Hand-over after the visit to the housewares buyer

They want a wing corkscrew for their kitchen range: the household kind with a worm in the middle and two side levers that rise as it goes in and are pressed down to draw the cork. Many of their customers have weak wrists or open only a few bottles a month. It sells at a middle price, beside matt black and bright metal tools that it must match. They expect 200,000 a year.

**What it has to fit**
- Cork-mouth wine bottles: neck 27 to 30 mm outside, bore 18.5 mm.
- Corks 38 to 49 mm long, 24 mm across before bottling.

**What it has to do**
- Draw a stubborn cork that resists with 400 N, with no more than 50 N from each hand.
- Bring a 38 mm cork right out in at most two presses and six turns. The longest corks may need a light tug.
- Start the worm's axis within 1.5 mm of the cork's centre, without the user having to aim.
- Let the user get the cork off again without tools and without fingers near the point.

**What it has to survive**
- 600 N along the worm without lasting damage.
- 3 N·m on the knob, either way. Normal screwing in takes about 1 N·m.
- 2,000 corks.
- Rinsing, and being put away damp, without rust.

**Size and safety**
- Closed, it goes into a tray 180 mm long, 80 mm wide and 45 mm deep.
- Under 200 g.
- Closed, the point sits at least 5 mm inside the tool, so that nobody is pricked in a drawer.

Processes and suppliers are ours to choose.

The designer's answer:

**How much lift from one press**

The brief sets effort against lift. Each lever turns a toothed hub that raises a central rack, so a bigger hub lifts more and pulls less. A hand can press about 80 mm from the pivot on a lever that closes inside the tray. To bring a 38 mm cork out in one press over a comfortable swing of 109 degrees, the pitch radius would be 38/1.90 = 20 mm. Each hand would then need 200 × 20/80 = 50 N, with nothing left for friction. I take 13.75 mm, which asks 200 × 13.75/80 = 34 N.

The other way to more lift is more swing. At 13.75 mm, a 38 mm lift needs 158 degrees, and the raised blades would stand inside the circle that the knob turns in. I would like 35 mm from a press, and I write that into the spec as the aim. It needs 146 degrees and 9 mm more shaft. That still fits the tray, but leaves only a millimetre or two between blades and knob, where the fingers are. I stop at 109 degrees and 26.2 mm, and use the second press that the brief allows. The spec's 35 mm stays open, 9 mm short, until a new layout of blades and knob leaves the fingers room. The price is a first bite of only about 25 mm, which a crumbly cork may not like.

**A rack that also spins**

The worm must turn without taking the levers round with it. A flat rack would need a swivel between itself and the worm. If the rack's teeth are plain rings, it can spin past the hubs and still be lifted by them, so rack, worm and knob become one spindle. Seven rings of 10.6 mm, spaced 6.28 mm, keep both hubs engaged at both ends of travel, so the spindle cannot drop out. Teeth and rings overlap by 2.5 mm.

At 600 N each mesh carries 300 N, often on one tooth. Taken at the tip, that is 300 × 2.7 mm on a root 5.2 wide and 2.8 thick, or about 120 MPa. Die-cast zinc yields above 200. The 5.2 mm core sees 600/21.2 = 28 MPa.

Zinc also lets me cast the rings, the paddle for the knob and the socket for the worm in one shot. The rings' 14.5 degree flanks serve as draft. The rack is chromed before anything is joined to it.

**Keeping the worm on centre**

The rack has 0.25 mm of play. In the 7 mm bore at the top of the body alone, the point, some 95 mm further down, could stray by more than 3 mm. A thick guide would sink and warp in plastic, so four thin ribs carry the bore on to 43.5 mm from the top. With the levers shut, the rack is held over about 35 mm, and the guide lets the point stray 0.125 + 0.25 × 63/35 = 0.6 mm.

The bottle centres itself on a 30 degree cone in the mouth. That cone is a separate polypropylene seat, snapped in against a shoulder. Its hole is 23.5 mm: the smallest neck still rests on 1.75 mm of ledge all round, and a drawn cork, still somewhat squeezed, should pass.

**The frame**

An open frame would show the cork, but leaves the point exposed. I choose a closed, tapered body with two windows 43 mm long, through which finger and thumb hold the cork while the knob is turned back. It takes roughly 30 cm³ of material: about 200 g in zinc, the whole allowance, against 30 g in ABS. So it is ABS, with walls near 3 mm.

The hard place is the pivots. At 600 N each rivet carries 300 N from the tooth plus 52 N from the hand, with 78 N sideways, or 360 N in all. The thinner cheek is 2.2 mm in its recess, so it bears 180/(3.9 × 2.2) = 21 MPa, which ABS stands, as it yields near 40.

The body is moulded with a long core out through the mouth, a short one out through the top, two splits for the outside and windows, and two slides for the lever slots. Windows and rivet holes lie along the splits' pull.

**Levers and pivots**

The levers are zinc, cast flat with their teeth and chromed. They are symmetrical about their mid-plane, so one casting turned over serves both sides. The waist, about 5.7 mm wide and 5.2 thick, is the critical section. Its modulus is about 22 mm³ after the scoop and rounded edges, so 34 N × 39 mm gives 60 MPa, and the 52 N of a 600 N pull gives 92, under half the zinc's yield. ABS would break there. Closed, the blade's far end rests on the barrel, so a squeeze there does not bend the waist.

The rivets are cold headed and nickel plated. Each has a shoulder that takes the setting force through a washer, so the cheeks are not pinched.

**The worm and its joint**

The worm is 3 mm wire of stainless 420, coiled soft, then hardened, pointed and coated with a non-stick lacquer. Its 8.5 mm pitch gives 43/8.5 = 5.1 turns for both bites. The top is upset, then hammered to a blade 5.9 by 1.8 mm that sits in two grooves in the rack and takes the torque there. A 2.5 mm pin takes the pull: 600 N over two shear faces is 61 MPa.

A blade hammered from the plain wire would be 1.2 mm thick and weak in twist. Its faces would begin to yield near 2 N·m. Less flattening would help, but would leave less edge bearing in the grooves, and thicker wire splits corks. So the upsetting first gathers some 8 mm more wire into the blade, in a die that keeps it straight. At 1.8 mm thick, its faces see 3000/5.2 = 580 MPa of shear at 3 N·m, and yield at about 800.

The knob is ABS, moulded over the rack's flat paddle. Its neck lands on the body's top and stops the descent.

**Putting it together**

The pins (ISO 2338, 2.5 × 10) and washers (ISO 7089 M3) are bought. The knob is moulded on the plated rack, then the worm is pushed home and pinned. The greased spindle drops through the top of the body, worm first. Both levers go in on the same ring groove, and are checked for level before the rivets are rolled over their washers. The seat snaps in last.

**Against the brief**

- **Necks and corks:** necks of 27 to 30 mm are met, between the seat's 23.5 mm hole and its 34 mm skirt. The passage for a drawn cork is to be tested, as 23.5 mm is under the fresh cork's 24. If corks stick, the hole must grow to 24 mm, which leaves the smallest neck 1.5 mm of ledge.
- **50 N a hand:** 34 N before friction. The rest is to be tested.
- **38 mm cork in two presses and six turns:** met. The two presses lift 26 + 17 = 43 mm, less about 1 mm of play, in 5.1 turns. A 49 mm cork needs the tug. On a 38 mm cork the two full turns of the second bite drive the point about 4 mm out of its foot. Stopping at one and a half keeps it inside, but then the lift is only just 38 mm.
- **Centring within 1.5 mm:** about 1 mm by estimate, with the play of socket and seat added. To be tested.
- **Cork removal:** to be tested, as the cork must go back through the seat's hole. The cork is held through the windows, then by the end that emerges from the mouth, while the point stays 9 mm inside.
- **600 N:** teeth, rack core, cheeks, levers and pin hold by the sums above. The rivets bend at 180 N × 3 mm/5.8 mm³ = 93 MPa, and the seat's ledge at about 700 N × 2.6 mm/79 mm³ = 23 MPa, which both stand: the steel yields above 200 MPa, polypropylene near 30. The worm's coil has 370 MPa of nominal shear and about twice that on its inner fibre, which is close to yield. To be tested.
- **3 N·m:** to be tested. The worm's blade holds by the sum above, and the joints at knob and socket should hold too. The rack has no sure margin: its core sees 3000/27.6 = 109 MPa of shear and its flat stem under the knob about 115, while the zinc yields in shear near 120. Before release it needs a stronger zinc alloy, or a thicker core and stem. The worm's weak spot is the coil's top turn, at 3000/2.65 = 1130 MPa of nominal bending and about 1.5 times that on its inner fibre, which is past yield. Its whole section would give way only near 4.5 mm³ × 1400 MPa = 6.3 N·m, but the test must show that 3 N·m leaves no harmful set; otherwise the wire must be thicker.
- **2,000 corks:** to be tested. The lever's waist has little to spare, and the coil's inner fibre is the other doubt.
- **Damp:** to be tested, above all at the rivets' rolled tails, where the nickel is strained. The washers have no material set yet and must be ordered in stainless steel.
- **Tray:** met at 163 × 71 × 41 mm in 180 × 80 × 45, with the knob turned in line with the levers.
- **Mass:** met, at an estimated 166 g of the 200.
- **Point:** met, 9 mm inside the rim when closed. Nothing latches the levers, but the 80 mm tray stops them long before the 17 degrees that bring the point to the brief's 5 mm.
- **Matching the range:** met, with matt black ABS and chrome.
- **Price:** not costed. Moulding, die casting and cold heading suit 200,000 a year, but pieces, plating and tools must be priced at that number before release.

Three more compromises stay. The zinc teeth touch round rings at a point and will bed in. The knob's neck rubs on the body without a thrust washer. The seat is kept by a bead with only 0.3 mm of bite, though every pull presses it home. A tight cork on its way back out pushes the other way, so the test of cork removal must watch the seat too. If it comes loose, the bead must be higher.

design.py (build123d, millimetres) builds the pieces and their assembly, and ends with product, the parts list, where each made piece names the folder of its shop programs. Its other words: bodies: what moves as one, the first standing still; joins: how the copies of a body hold; joints: a tree, each at 0 in the pose drawn; holds_by: the pair that keeps a setting, or hand, or load; stops: copies that meet at the end of a range; couples: gears, screws, belts and cables; order: each copy with the way it comes from, and how far; show: about six seconds of the product at work; stands: false if it is held, hung or bolted down; set: formed after fitting; yearly: how many are made in a year; spec: the ratings, loads, sizes and flows of such a product.

FILE: design.py
"""Wing corkscrew. Along each piece x runs toward the bottle, y across the wings, z through them."""
from math import acos, cos, pi, radians, sin, sqrt, tan

from build123d import *


DRAFT = 1
SLOPE = tan(radians(DRAFT))
RUN_OUT = 20  # how far the hollows run on past an open end

# Body: x = 0 at its top
BODY_L = 111.5
BARREL = [(0, 7.5), (16, 10.6), (32, 13.2), (56, 16.4), (80, 19), (98, 20.1), (BODY_L, 20.3)]  # x, radius
RIM_R = 0.8
ROOM = [(9, 6.2), (32, 10.2), (56, 13.4), (80, 16), (102.5, 17.1)]  # x, radius inside a wall of 3
BORE_D = 10.85  # guides the rack
RIB_W, RIB_END, RIB_ANGLES = 1.5, 43.5, (45, 135, 225, 315)  # four ribs carry the bore on to the rack's journal
RAMP_L, RAMP_H = 2, 0.7  # leads the rings onto the ribs and into the bore
CHEEK_Z, SLOT_W, SLOT_END, TOOTH_PLAY = 5.6, 5.9, 46, 0.6
CHEEK_ROOT, CHEEK_APEX, CHEEK_WAIST, CHEEK_FOOT = (4.7, 5), (0, 41), (28.5, 19), (50, 13.3)
CHEEK_TIP_R, CHEEK_EDGE_R = 5.3, 0.6
BLEND, BLEND_SINK = [(4.5, 0.6), (14, 2), (24, 2.5), (34, 2), (44, 0.6)], 0.05  # x, radius between cheek and barrel
WINDOW = [(46.5, 0), (49.5, 5.5), (58, 7.9), (71, 6.7), (81, 4.3), (88, 1.6), (89.5, 0)]  # x, half width
WINDOW_BEVEL = 1
PIVOT_X, PIVOT_Y, PIVOT_D = 13.5, 17.8, 4
RECESS_D, RECESS_H = 6, 0.3  # round each rivet's head

# Seat: x = 0 at the body's shoulder; it takes a cork-mouth wine neck of 27 to 30 and a cork of 24
SEAT_X = ROOM[-1][0]
SEAT_L, SEAT_D, SKIRT_D, SEAT_EDGE_R = BODY_L - SEAT_X, 36.7, 34.4, 0.4
CORK_D, LEDGE_T, LEDGE_ANGLE = 23.5, 2.5, 30  # the ledge is a cone, which centres the bottle's lip
LAND_W = 1.8  # a flat ring behind the ledge, clear of body and cork, takes the gate
LAND_X = LAND_W * tan(radians(LEDGE_ANGLE)) - LEDGE_T
BEAD_X, BEAD_W, BEAD_H, SEAT_PLAY = 4.5, 3, 0.4, 0.1  # snaps into a groove in the mouth

# Teeth and rings
MODULE, PITCH_R, PRESSURE_ANGLE = 2, 13.75, 14.5
PITCH = pi * MODULE
BASE_R = PITCH_R * cos(radians(PRESSURE_ANGLE))
TIP_R, ROOT_R, ROOT_FILLET, TOOTH_EDGE_R = 15, 11.9, 0.6, 0.2
TEETH, BACKLASH = 7, 0.35

# Rack: x = 0 at its lower end
RACK_X, RACK_L = 48, 71.5
RING_D, CORE_D, RING_W, COLLAR_L = 10.6, 5.2, 3, 6.5  # RING_W on the pitch line
RING_R, CORE_R = 0.3, 0.4
RINGS = range(-4, 3)  # counted from the pivots
END_W, END_R, END_L = 8, 1.2, 6.5
JOURNAL_L = 10.5  # runs between the ribs
SOCKET_D, GROOVE_DRAFT = 4, 0.2  # a cored hole with two grooves, which take the edges of the worm's tang
PIN_D, PIN_L, PIN_X = 2.5, 10, -9.5  # through journal and tang
PADDLE = (50, 17, 5, 1.5)  # carries the knob: length, height, thickness, thickness at the tips
STEM_W, STEM_T, STEM_TOP = 9.5, 3.2, -9  # a flat neck from the collar through the paddle
KEY_D, KEY_Y = 3, 13  # holes that key the knob

# Knob: x = 0 at its middle
KNOB = (57.5, 23.5, 11.5, 4)  # length, height, thickness, thickness at the tips
KNOB_EDGE_R, KNOB_NECK_X = 0.5, 13.5
CREASE_X, FACET_ANGLE, FACET_R = 4.5, 14, 80  # below a crease from tip to tip, each face falls away more steeply
NECK = [(3, 30, 10.6), (9.5, 18.5, 11.2), (KNOB_NECK_X, 14, 11.8)]  # x, width, thickness
PADDLE_X = -RACK_L - KNOB_NECK_X

# Wing: about its pivot
WING_T, WING_CORNER_R, WING_EDGE_R = 5.2, 0.6, 0.4
HUB_T, HUB_D, HUB_RIM = 5.7, 18, 2
WING_BACK, WING_TIP = [(-4.5, 10.5), (17, 8.3), (40, 12.8)], (83, 35)
WING_HEEL = (-3, -8)
WING_BELLY = [(77, 17.2), (52, 10.8), (23, -0.1)]  # shut, its far end lies on the barrel, so a squeeze spares the waist
SECTOR_FROM, SECTOR_ARC = 107, 235  # the toothed part of the hub
CREASE = [(25, -4), (30, 2.5), (37, 8.6), (48, 13.5), (60, 19.2), (71, 25.4), (86, 35.8)]
SCOOP = [(0, 0.1, 0), (0.4, -0.1, 0.15), (3.5, 0, 0.5)]  # sections: in from the crease, above the face, fall toward the tip in degrees; shallow at the waist, which bears the bending

# Rivet: z = 0 under its head
HEAD_D, HEAD_H, HEAD_RIM = 5.3, 1.5, 0.3
SHANK_D, SHANK_L = 3.9, 2 * CHEEK_Z - RECESS_H  # bears in both cheeks; its shoulder carries the washer
TAIL_D, HOLLOW_D, ROLL_D, ROLL_H, TUBE_L = 3, 2, 5, 0.6, 1.9
WASHER_D, WASHER_BORE, WASHER_T = 7, 3.2, 0.5  # ISO 7089 M3

# Worm: x = 0 where it leaves the rack
WIRE_D, COIL_R, COIL_PITCH, COILS = 3, 3.25, 8.5, 5.25  # a stout wire, for the torque in its flat blade
POINT_X, POINT_L, POINT_SIDE = 57, 2.8, 1.6  # the last half turn tapers to a needle, which stops short of the ledge
FLAT_T, FLAT_W, FLAT_EDGE = 0.6 * WIRE_D, 1.96 * WIRE_D, 0.05  # the tang, upset and then hammered flat
FLAT_TO, FLAT_BLEND, SHANK_OUT = 2.5, 1.2 * WIRE_D, 6.5  # the blade runs out into the wire over a short way
TANG_L, TANG_HOLE_D = 13, 2.9  # the hole clears the pin while floor and grooves of the socket place the tang
LEAD_IN = [(62.6, 148.7), (148.7, 62.6)]  # bend, then turn, from the shank into the coil

FEED = radians(PITCH_R)  # rack travel for one degree of the wings
DOWN = RACK_L - RACK_X  # the knob's neck lands on the body
OPEN, SHUT = DOWN / FEED, -11.1  # shut, the ends of the wings lie on the barrel
STROKE = (OPEN - SHUT) * FEED  # of one press; the short shaft between knob and body sets it
TURNS, MORE_TURNS = round(STROKE / COIL_PITCH), 2
LEAN, AXIS_Z, KNOB_TURN = 5.8, 10.5, -5
POSE = Location((0, 0, AXIS_Z), (0, -LEAN, 0))
FRAME = Plane(POSE)
SPINDLE = POSE * Location((RACK_X, 0, 0), (KNOB_TURN, 0, 0))


def body_rib():
    """A guide rib on the +z side; its sides are drafted and widen to the root, its narrow crest runs straight."""
    start, bore = ROOM[0][0] - RAMP_L, BORE_D / 2
    with BuildPart() as rib:
        with BuildSketch(Plane.XZ):
            Polygon((start, bore), (RIB_END - RAMP_L, bore), (RIB_END, bore + RAMP_H), (RIB_END, 3 * bore), (start, 3 * bore), align=None)
        extrude(amount=bore, both=True)
        with BuildSketch(Plane.YZ.offset(start)):
            Polygon((-RIB_W / 2, bore - RAMP_H), (RIB_W / 2, bore - RAMP_H), (RIB_W, 3 * bore), (-RIB_W, 3 * bore), align=None)
        extrude(amount=RIB_END - start, taper=DRAFT / 2, mode=Mode.INTERSECT)
    return rib.part


def body_room():
    """The hollow from the guide bore to the mouth, less the guide ribs."""
    start, rib = ROOM[0][0] - RAMP_L, body_rib()
    seat = lambda x, out=0: (SEAT_X + x, SEAT_D / 2 + SEAT_PLAY + x * SLOPE + out)
    with BuildPart() as room:
        with BuildSketch():
            with BuildLine():
                Spline(*ROOM)
                Polyline(ROOM[-1], seat(0), seat(BEAD_X - BEAD_W / 2))
                ThreePointArc(seat(BEAD_X - BEAD_W / 2), seat(BEAD_X, BEAD_H - SEAT_PLAY), seat(BEAD_X + BEAD_W / 2))
                Polyline(seat(BEAD_X + BEAD_W / 2), seat(SEAT_L + RUN_OUT), (BODY_L + RUN_OUT, 0), (start, 0), (start, BORE_D / 2), ROOM[0])
            make_face()
        revolve(axis=Axis.X)
        for angle in RIB_ANGLES:
            add(rib, rotation=(angle, 0, 0), mode=Mode.SUBTRACT)
    return room.part


def body_bore():
    """The guide bore, drafted toward the top."""
    end = ROOM[0][0] - RAMP_L
    with BuildPart() as bore:
        with BuildSketch(Plane.YZ.offset(end)):
            Circle(BORE_D / 2)
        extrude(amount=-end - RUN_OUT, taper=-DRAFT / 2)
    return bore.part


def body_slot():
    """The room between the cheeks on the +y side, open outward."""
    sweep_r, reach = TIP_R + TOOTH_PLAY, PIVOT_Y + TIP_R + RUN_OUT
    with BuildPart() as slot:
        with BuildSketch():
            with BuildLine():
                arc = CenterArc((PIVOT_X, PIVOT_Y), sweep_r, 180, 90)
                Polyline(arc @ 1, (SLOT_END, PIVOT_Y - sweep_r), (SLOT_END + reach * SLOPE, reach),
                         (PIVOT_X - sweep_r - reach * SLOPE, reach), arc @ 0)
            make_face()
        extrude(amount=CHEEK_Z, both=True)
        with BuildSketch(Plane.YZ):
            inner, outer = SLOT_W / 2, (SLOT_W + reach * SLOPE) / 2
            Polygon((0, -inner), (reach, -outer), (reach, outer), (0, inner), align=None)
        extrude(amount=BODY_L, both=True, mode=Mode.INTERSECT)
    return slot.part


def body_blend():
    """The cove between one cheek's face and the barrel; it dips a little into both."""
    barrel = Edge.make_spline(BARREL)
    with BuildPart() as blend:
        for x, radius in BLEND:
            reach, z = barrel.intersect(Plane.YZ.offset(x))[0].Y + radius - BLEND_SINK, CHEEK_Z + radius - BLEND_SINK
            centre = Vector(sqrt(reach**2 - z**2), z)
            on_cheek, on_barrel = centre - (0, radius), centre * (1 - radius / reach)
            with BuildSketch(Plane.YZ.offset(x)):
                with BuildLine():
                    RadiusArc(on_cheek, on_barrel, radius)
                    Polyline(on_barrel, (on_barrel.X - 1, CHEEK_Z - 1), on_cheek)
                make_face()
        loft()
    return blend.part


def body_outside():
    """Barrel and cheeks, still solid, with the windows and rivet holes."""
    blend = body_blend()
    with BuildPart() as cheeks:
        with BuildSketch() as cheek:
            with BuildLine():
                Polyline(CHEEK_FOOT, (CHEEK_FOOT[0], CHEEK_ROOT[1]), CHEEK_ROOT, CHEEK_APEX)
                ThreePointArc(CHEEK_APEX, CHEEK_WAIST, CHEEK_FOOT)
            make_face()
            fillet(cheek.vertices().sort_by(Axis.Y)[-1], CHEEK_TIP_R)
        extrude(amount=CHEEK_Z, taper=DRAFT)
        fillet(cheeks.edges().group_by(Axis.Z)[-1], CHEEK_EDGE_R)
        add(blend)
        mirror(about=Plane.XY)
        mirror(about=Plane.XZ)
    with BuildPart() as body:
        with BuildSketch() as profile:
            with BuildLine():
                Spline(*BARREL)
                Polyline(BARREL[-1], (BODY_L, 0), (0, 0), BARREL[0])
            make_face()
            fillet(profile.vertices().sort_by(Axis.Y)[-2:], RIM_R)
        revolve(axis=Axis.X)
        for side in (1, -1):
            for z in (0, SEAT_D):
                with BuildSketch(Plane.XY.offset(side * z)):
                    grow, middle = z * SLOPE, (WINDOW[0][0] + WINDOW[-1][0]) / 2
                    half = [(x + grow * (x - middle) / (middle - WINDOW[0][0]), y and y + grow) for x, y in WINDOW]
                    with BuildLine():
                        Spline(*half, *[(x, -y) for x, y in half[-2:0:-1]], periodic=True)
                    make_face()
            loft(mode=Mode.SUBTRACT)
        rims = [e for e in body.edges() if e.is_closed and abs(e.center(CenterOf.MASS).Z) > CHEEK_Z]
        chamfer(rims, WINDOW_BEVEL)
        add(cheeks.part)
        with Locations((PIVOT_X, PIVOT_Y, CHEEK_Z), (PIVOT_X, -PIVOT_Y, CHEEK_Z)):
            CounterBoreHole(PIVOT_D / 2, RECESS_D / 2, RECESS_H)
    return body.part


def make_body():
    outside, room, bore, slot = body_outside(), body_room(), body_bore(), body_slot()
    with BuildPart() as body:
        add(outside)
        for hollow in (room, bore, slot, slot.mirror(Plane.XZ)):
            add(hollow, mode=Mode.SUBTRACT)
    return body.part


def make_seat():
    outer = lambda x, out=0: (x, SEAT_D / 2 + x * SLOPE + out)
    hole, root, dish = CORK_D / 2, SKIRT_D / 2 - SEAT_L * SLOPE, tan(radians(LEDGE_ANGLE))
    with BuildPart() as seat:
        with BuildSketch() as profile:
            with BuildLine():
                bead = ThreePointArc(outer(BEAD_X - BEAD_W / 2), outer(BEAD_X, BEAD_H), outer(BEAD_X + BEAD_W / 2))
                Polyline(bead @ 1, (SEAT_L, SEAT_D / 2), (SEAT_L, SKIRT_D / 2), ((root - hole) * dish, root), (0, hole),
                         (LAND_X, hole), (LAND_X, hole + LAND_W), (0, hole + LEDGE_T / dish), outer(0), bead @ 0)
            make_face()
            fillet([v for v in profile.vertices() if v.Y < SEAT_D / 2 + SLOPE], SEAT_EDGE_R)
        revolve(axis=Axis.X)
    return seat.part


def flank(radius):
    """The point at that radius on the involute flank of a tooth that points along +x."""
    involute = lambda a: tan(a) - a
    half = (PITCH - RING_W - BACKLASH) / (2 * PITCH_R)
    angle = half + involute(radians(PRESSURE_ANGLE)) - involute(acos(BASE_R / radius))
    return radius * cos(angle), radius * sin(angle)


def wing_sector():
    """The upper half of the toothed sector; a gap faces the rack."""
    step = PITCH / FEED
    with BuildSketch() as tooth:
        with BuildLine():
            Polyline((0, 0), flank(BASE_R))
            ThreePointArc(flank(BASE_R), flank(PITCH_R), flank(TIP_R))
            RadiusArc(flank(TIP_R), (TIP_R, 0), TIP_R)
            mirror(about=Plane.XZ)
        make_face()
    with BuildPart() as sector:
        with BuildSketch():
            with BuildLine():
                root = CenterArc((0, 0), ROOT_R, SECTOR_FROM, SECTOR_ARC)
                Line(root @ 1, root @ 0)
            make_face()
            with PolarLocations(0, TEETH, -90 + step / 2, -TEETH * step):
                add(tooth.sketch)
            offset(amount=ROOT_FILLET)
            offset(amount=-ROOT_FILLET - TOOTH_EDGE_R)
            offset(amount=TOOTH_EDGE_R)
        extrude(amount=WING_T / 2)
        draft(sector.faces().sort_by(Axis.Z)[1:-1], Plane.XY, DRAFT)
    return sector.part


def make_wing(hole_d=PIVOT_D):
    sector = wing_sector()
    with BuildPart() as wing:
        with BuildSketch():
            with BuildLine():
                back = ThreePointArc(*WING_BACK)
                TangentArc(back @ 1, WING_TIP, tangent=back % 1)
                Line(WING_TIP, WING_BELLY[0])
                ThreePointArc(*WING_BELLY)
                Polyline(WING_BELLY[-1], WING_HEEL, back @ 0)
            make_face()
            offset(amount=-WING_CORNER_R)
            offset(amount=WING_CORNER_R)
        extrude(amount=WING_T / 2)
        draft(wing.faces().sort_by(Axis.Z)[1:-1], Plane.XY, 2 * DRAFT)
        fillet(wing.edges().group_by(Axis.Z)[-1], WING_EDGE_R)
        add(sector)
        for inward, above, fall in SCOOP:
            with BuildSketch(Plane.XY.offset(WING_T / 2 + above).rotated((0, fall, 0))):
                with BuildLine():
                    crease = Spline(*[(x, y - inward) for x, y in CREASE])
                    Polyline(crease @ 1, (CREASE[-1][0], -PIVOT_Y), crease @ 0)
                make_face()
        loft(mode=Mode.SUBTRACT)
        with BuildSketch(Plane.XY.offset(WING_T / 2)):
            Circle(HUB_D / 2)
            Circle(HUB_D / 2 - HUB_RIM, mode=Mode.SUBTRACT)
        extrude(amount=(HUB_T - WING_T) / 2)
        mirror(about=Plane.XY)
        Hole(hole_d / 2)
    return wing.part


def oval(length, height, thickness, tip):
    """The upper half of an ellipse with drafted sides and domed faces."""
    lean = thickness * SLOPE
    with BuildPart() as lens:
        with BuildSketch():
            Ellipse(height / 2, length / 2)
        with BuildSketch(Plane.XY.offset(thickness)):
            Ellipse(height / 2 - 2 * lean, length / 2 - 2 * lean)
        loft()
        crown = (thickness - tip) / 2
        dome_r = (length**2 / 4 + crown**2) / (2 * crown)
        with Locations((0, 0, thickness / 2 - dome_r)):
            Sphere(dome_r, rotation=(90, 0, 0), mode=Mode.INTERSECT)
    return lens.part


def worm_shank():
    """The pierced tang and the blade, which runs out into the round wire."""
    with BuildPart() as shank:
        with BuildSketch(Plane.YZ.offset(FLAT_TO)) as flat:
            RectangleRounded(FLAT_W, FLAT_T, FLAT_EDGE)
        with BuildSketch(Plane.YZ.offset(FLAT_TO + FLAT_BLEND)):
            RectangleRounded(WIRE_D + FLAT_EDGE, WIRE_D + FLAT_EDGE, WIRE_D / 2)
        loft()
        extrude(flat.sketch, amount=-TANG_L - FLAT_TO)
        with BuildSketch(Plane.YZ.offset(FLAT_TO + FLAT_BLEND)):
            Circle(WIRE_D / 2)
        extrude(amount=SHANK_OUT - FLAT_TO - FLAT_BLEND)
        with Locations((PIN_X, 0)):
            Hole(TANG_HOLE_D / 2)
    return shank.part


def make_worm():
    shank = worm_shank()
    with BuildPart() as worm:
        add(shank)
        wire = Plane((SHANK_OUT, 0, 0), x_dir=(0, 0, -1), z_dir=(1, 0, 0))
        for bend, turn in LEAD_IN:
            with BuildSketch(wire):
                Circle(WIRE_D / 2)
            revolve(axis=Axis(wire.origin + wire.x_dir * COIL_R, wire.y_dir), revolution_arc=bend)
            wire = Plane(wire.location * Pos(COIL_R, 0) * Rot(Y=bend) * Pos(-COIL_R, 0) * Rot(Z=turn))
        with BuildSketch(wire):
            Circle(WIRE_D / 2)
        coil = Plane(wire.origin + wire.x_dir * COIL_R, x_dir=-wire.x_dir, z_dir=wire.y_dir)
        sweep(path=coil * Edge.make_helix(COIL_PITCH, COILS * COIL_PITCH, COIL_R), is_frenet=True)
        with BuildSketch():
            back, past, inner, outer = POINT_X - POINT_L, POINT_X + COIL_PITCH, COIL_R - POINT_SIDE, COIL_R + POINT_SIDE
            Polygon((back, inner), (past, inner), (past, outer), (back, outer), (POINT_X, COIL_R), align=None)
        revolve(axis=Axis.X, mode=Mode.SUBTRACT)
    return worm.part


def rack_tang():
    """The paddle and its stem, about the middle of the knob."""
    paddle = oval(*PADDLE)
    with BuildPart() as tang:
        add(paddle)
        mirror(about=Plane.XY)
        with BuildSketch(Plane.YZ.offset(KNOB_NECK_X)):
            SlotOverall(STEM_W, STEM_T)
        extrude(amount=STEM_TOP - KNOB_NECK_X)
        with Locations((0, KEY_Y), (0, -KEY_Y)):
            Hole(KEY_D / 2)
    return tang.part


def rack_socket(outside=0):
    """The hole for the worm's tang."""
    with BuildPart() as socket:
        with BuildSketch(Plane.YZ.offset(-TANG_L)):
            Circle(SOCKET_D / 2 - TANG_L * SLOPE)
        extrude(amount=TANG_L + outside, taper=-DRAFT)
        with BuildSketch(Plane.YZ.offset(-TANG_L)):
            Rectangle(FLAT_W, FLAT_T)
        extrude(amount=TANG_L + outside, taper=-GROOVE_DRAFT)
    return socket.part


def rack_casting():
    """Collar, rings, journal, square end and paddle, still solid."""
    tang, rise = rack_tang(), tan(radians(PRESSURE_ANGLE))
    root_w = RING_W + 2 * rise * (PIVOT_Y - PITCH_R - CORE_D / 2)
    with BuildPart() as rack:
        with BuildSketch() as profile:
            with Locations((-RACK_L, 0)):
                Rectangle(RACK_L - END_L - JOURNAL_L / 2, CORE_D / 2, align=Align.MIN)
                Trapezoid(COLLAR_L, RING_D / 2, 90, 90 - 2 * DRAFT, align=Align.MIN)
            with Locations(*[(PIVOT_X - RACK_X + k * PITCH, CORE_D / 2) for k in RINGS]):
                Trapezoid(root_w, (RING_D - CORE_D) / 2, 90 - PRESSURE_ANGLE, align=(Align.CENTER, Align.MIN))
            with Locations((-END_L, 0)):
                Trapezoid(JOURNAL_L, RING_D / 2, 90 - 2 * DRAFT, align=(Align.MAX, Align.MIN))
            _, roots, crests = profile.vertices().group_by(Axis.Y)
            fillet(roots, CORE_R)
            fillet(crests.sort_by(Axis.X)[1:], RING_R)
        revolve(axis=Axis.X)
        with BuildSketch(Plane.YZ):
            RectangleRounded(END_W, END_W, END_R)
        extrude(amount=-END_L - RING_R)
        with Locations((PADDLE_X, 0)):
            add(tang)
    return rack.part


def make_rack():
    casting, socket = rack_casting(), rack_socket()
    with BuildPart() as rack:
        add(casting)
        add(socket, mode=Mode.SUBTRACT)
        with Locations((PIN_X, 0)):
            Hole(PIN_D / 2)
    return rack.part


def knob_outside():
    grip = oval(*KNOB)
    with BuildPart() as knob:
        add(grip)
        with Locations(Location((CREASE_X, 0, KNOB[2] / 2), (0, FACET_ANGLE, 0)) * Pos(Z=-FACET_R)):
            Sphere(FACET_R, rotation=(90, 0, 0), mode=Mode.INTERSECT)
        rim = knob.faces().filter_by(GeomType.SPHERE, reverse=True).edges()
        fillet([e for e in rim if e.bounding_box().min.Z > KNOB_EDGE_R], KNOB_EDGE_R)
        mirror(about=Plane.XY)
        for x, width, thickness in NECK:
            with BuildSketch(Plane.YZ.offset(x)):
                Ellipse(width / 2, thickness / 2)
        loft()
    return knob.part


def make_knob():
    outside, tang = knob_outside(), rack_tang()
    with BuildPart() as knob:
        add(outside)
        add(tang, mode=Mode.SUBTRACT)
    return knob.part


def make_rivet(rolled=True):
    """A semi-tubular shoulder rivet; before its tail is rolled over the washer, that metal stands as a tube."""
    grip = SHANK_L + WASHER_T
    with BuildPart() as rivet:
        with BuildSketch(Plane.XZ):
            with BuildLine():
                dome = TangentArc((0, HEAD_H), (HEAD_D / 2, HEAD_RIM), tangent=(1, 0))
                side = Polyline(dome @ 1, (HEAD_D / 2, 0), (SHANK_D / 2, 0), (SHANK_D / 2, -SHANK_L), (TAIL_D / 2, -SHANK_L), (TAIL_D / 2, -grip))
                if rolled:
                    Line(side @ 1, (ROLL_D / 2, -grip))
                    tail = ThreePointArc((ROLL_D / 2, -grip), ((ROLL_D + HOLLOW_D) / 4, -grip - ROLL_H), (HOLLOW_D / 2, -grip))
                else:
                    tail = Polyline(side @ 1, (TAIL_D / 2, -grip - TUBE_L), (HOLLOW_D / 2, -grip - TUBE_L))
                Polyline(tail @ 1, (HOLLOW_D / 2, -SHANK_L), (0, -SHANK_L), dome @ 0)
            make_face()
        revolve(axis=Axis.Z)
    return rivet.part

def make_washer():
    with BuildPart() as washer:
        Cylinder(WASHER_D / 2, WASHER_T, align=(Align.CENTER, Align.CENTER, Align.MIN))
        Hole(WASHER_BORE / 2)
    return washer.part


def make_pin():
    with BuildPart() as pin:
        Cylinder(PIN_D / 2, PIN_L, align=(Align.CENTER, Align.CENTER, Align.MIN))
        chamfer(pin.edges().filter_by(GeomType.CIRCLE), PIN_D / 10)
    return pin.part

if __name__ == "__main__":
    wing, rivet, washer = make_wing(), make_rivet(), make_washer()
    assembly = Compound(children=[
        POSE * make_body(),  # Body-1
        POSE * Location((SEAT_X, 0, 0)) * make_seat(),  # Seat-1
        SPINDLE * make_rack(),  # Rack-1
        SPINDLE * make_worm(),  # Worm-1
        SPINDLE * Location((PIN_X, 0, -PIN_L / 2)) * make_pin(),  # Pin-1
        SPINDLE * Location((PADDLE_X, 0, 0)) * make_knob(),  # Knob-1
        POSE * Location((PIVOT_X, PIVOT_Y, 0)) * wing,  # Wing-1
        POSE * Location((PIVOT_X, -PIVOT_Y, 0), (180, 0, 0)) * wing,  # Wing-2
        *[POSE * Location((PIVOT_X, y, CHEEK_Z - RECESS_H)) * rivet for y in (PIVOT_Y, -PIVOT_Y)],  # Rivet
        *[POSE * Location((PIVOT_X, y, -CHEEK_Z - WASHER_T)) * washer for y in (PIVOT_Y, -PIVOT_Y)],  # Washer
    ])

product = {
    "name": "Wing corkscrew",
    "yearly": 200000,
    "pieces": {
        "Body": {"folder": "body", "material": "ABS", "finish": "black plastic"},
        "Seat": {"folder": "seat", "material": "PP", "finish": "#101010 plastic"},
        "Rack": {"folder": "rack", "material": "zinc", "finish": "chrome"},
        "Worm": {"folder": "worm", "material": "stainless steel 420", "finish": "#101010 paint"},  # a PTFE lacquer
        "Knob": {"folder": "knob", "material": "ABS", "finish": "black plastic"},
        "Wing": {"folder": "wing", "material": "zinc", "finish": "chrome"},
        "Rivet": {"folder": "rivet", "material": "cold-heading steel C10C", "finish": "nickel", "set": True},
        "Washer": {"bought": "ISO7089 M3"},
        "Pin": {"bought": "ISO2338 2.5x10", "material": "stainless steel 303"},
    },
    "stands": False,  # a hand tool, held on the bottle's neck; laid down, it can rock on its round mouth
    "bodies": {"body": ["Body-1"], "spindle": ["Rack-1", "Worm-1", "Pin-1", "Knob-1"], "far wing": ["Wing-1"], "near wing": ["Wing-2"]},
    "joins": [
        ["Knob-1", "Rack-1", "overmould"], ["Pin-1", "Rack-1", "press"], ["Seat-1", "Body-1", "snap"],
        ["Rivet-1", "Washer-1", "stake"], ["Rivet-2", "Washer-2", "stake"],
    ],
    "joints": [
        {"name": "far wing", "type": "hinge", "on": "body", "moves": "far wing", "at": FRAME.from_local_coords((PIVOT_X, PIVOT_Y)),
         "axis": FRAME.z_dir, "range": [SHUT, OPEN], "holds_by": "hand"},
        {"name": "near wing", "type": "hinge", "on": "body", "moves": "near wing", "at": FRAME.from_local_coords((PIVOT_X, -PIVOT_Y)),
         "axis": -FRAME.z_dir, "range": [SHUT, OPEN], "holds_by": "hand"},
        {"name": "spindle", "type": "turn-slide", "on": "body", "moves": "spindle", "at": FRAME.origin,
         "axis": FRAME.x_dir, "range": [SHUT * FEED, DOWN]},  # turns freely; in a cork, turn and slide are tied by the worm
    ],
    "couples": [
        {"follows": "spindle.slide", "drive": "far wing", "ratio": FEED, "between": ["Rack-1", "Wing-1"]},
        {"follows": "near wing", "drive": "spindle.slide", "ratio": 1 / FEED, "between": ["Wing-2", "Rack-1"]},
    ],
    "stops": [
        {"joint": "far wing", "at": SHUT, "between": ["Wing-1", "Body-1"]},
        {"joint": "near wing", "at": SHUT, "between": ["Wing-2", "Body-1"]},
        {"joint": "far wing", "at": OPEN, "between": ["Knob-1", "Body-1"]},
    ],
    "order": [
        {"put": ["Body-1"]},
        {"group": "spindle", "steps": [
            {"put": ["Rack-1"]},
            {"put": ["Knob-1"], "from": -FRAME.x_dir, "travel": 2 * KNOB_NECK_X},  # not slid on, but moulded in place
            {"put": ["Worm-1"], "from": FRAME.x_dir, "travel": 2 * TANG_L},
            {"put": ["Pin-1"], "from": Plane(SPINDLE).z_dir, "travel": 2 * PIN_L},
        ]},
        {"put": ["@spindle"], "from": -FRAME.x_dir, "travel": BODY_L},
        {"put": ["Wing-1"], "from": [0, 1, 0], "travel": 2 * PIVOT_Y},
        {"put": ["Wing-2"], "from": [0, -1, 0], "travel": 2 * PIVOT_Y},
        {"put": ["Rivet-1", "Rivet-2"], "from": FRAME.z_dir, "travel": 3 * CHEEK_Z},
        {"put": ["Washer-1", "Washer-2"], "from": -FRAME.z_dir, "travel": 2 * TUBE_L},
        {"put": ["Seat-1"], "from": FRAME.x_dir, "travel": 2 * SEAT_L},
    ],
    "show": [
        {"move": {"far wing": SHUT}, "seconds": 0.4},
        {"move": {"far wing": OPEN, "spindle.turn": 360 * TURNS}, "seconds": 2},
        {"move": {"far wing": SHUT}, "seconds": 1.2},
        {"move": {"far wing": SHUT + MORE_TURNS * COIL_PITCH / FEED, "spindle.turn": 360 * (TURNS + MORE_TURNS)}, "seconds": 1.4},
        {"move": {"far wing": SHUT}, "seconds": 0.8},
        {"move": {"far wing": 0}, "seconds": 0.4},
    ],
    "spec": {
        "work": [{"drive": "far wing", "by": "hand", "out": "spindle.slide", "travel": 35, "newtons": 400}],
        "loads": [  # the proof loads on the worm, and what 600 N asks of each wing
            {"on": "Worm-1", "newtons": 600, "way": FRAME.x_dir}, {"joint": "spindle", "newton_metres": 3},
            {"joint": "far wing", "newtons": 60}, {"joint": "near wing", "newtons": 60},
        ],
    },
}
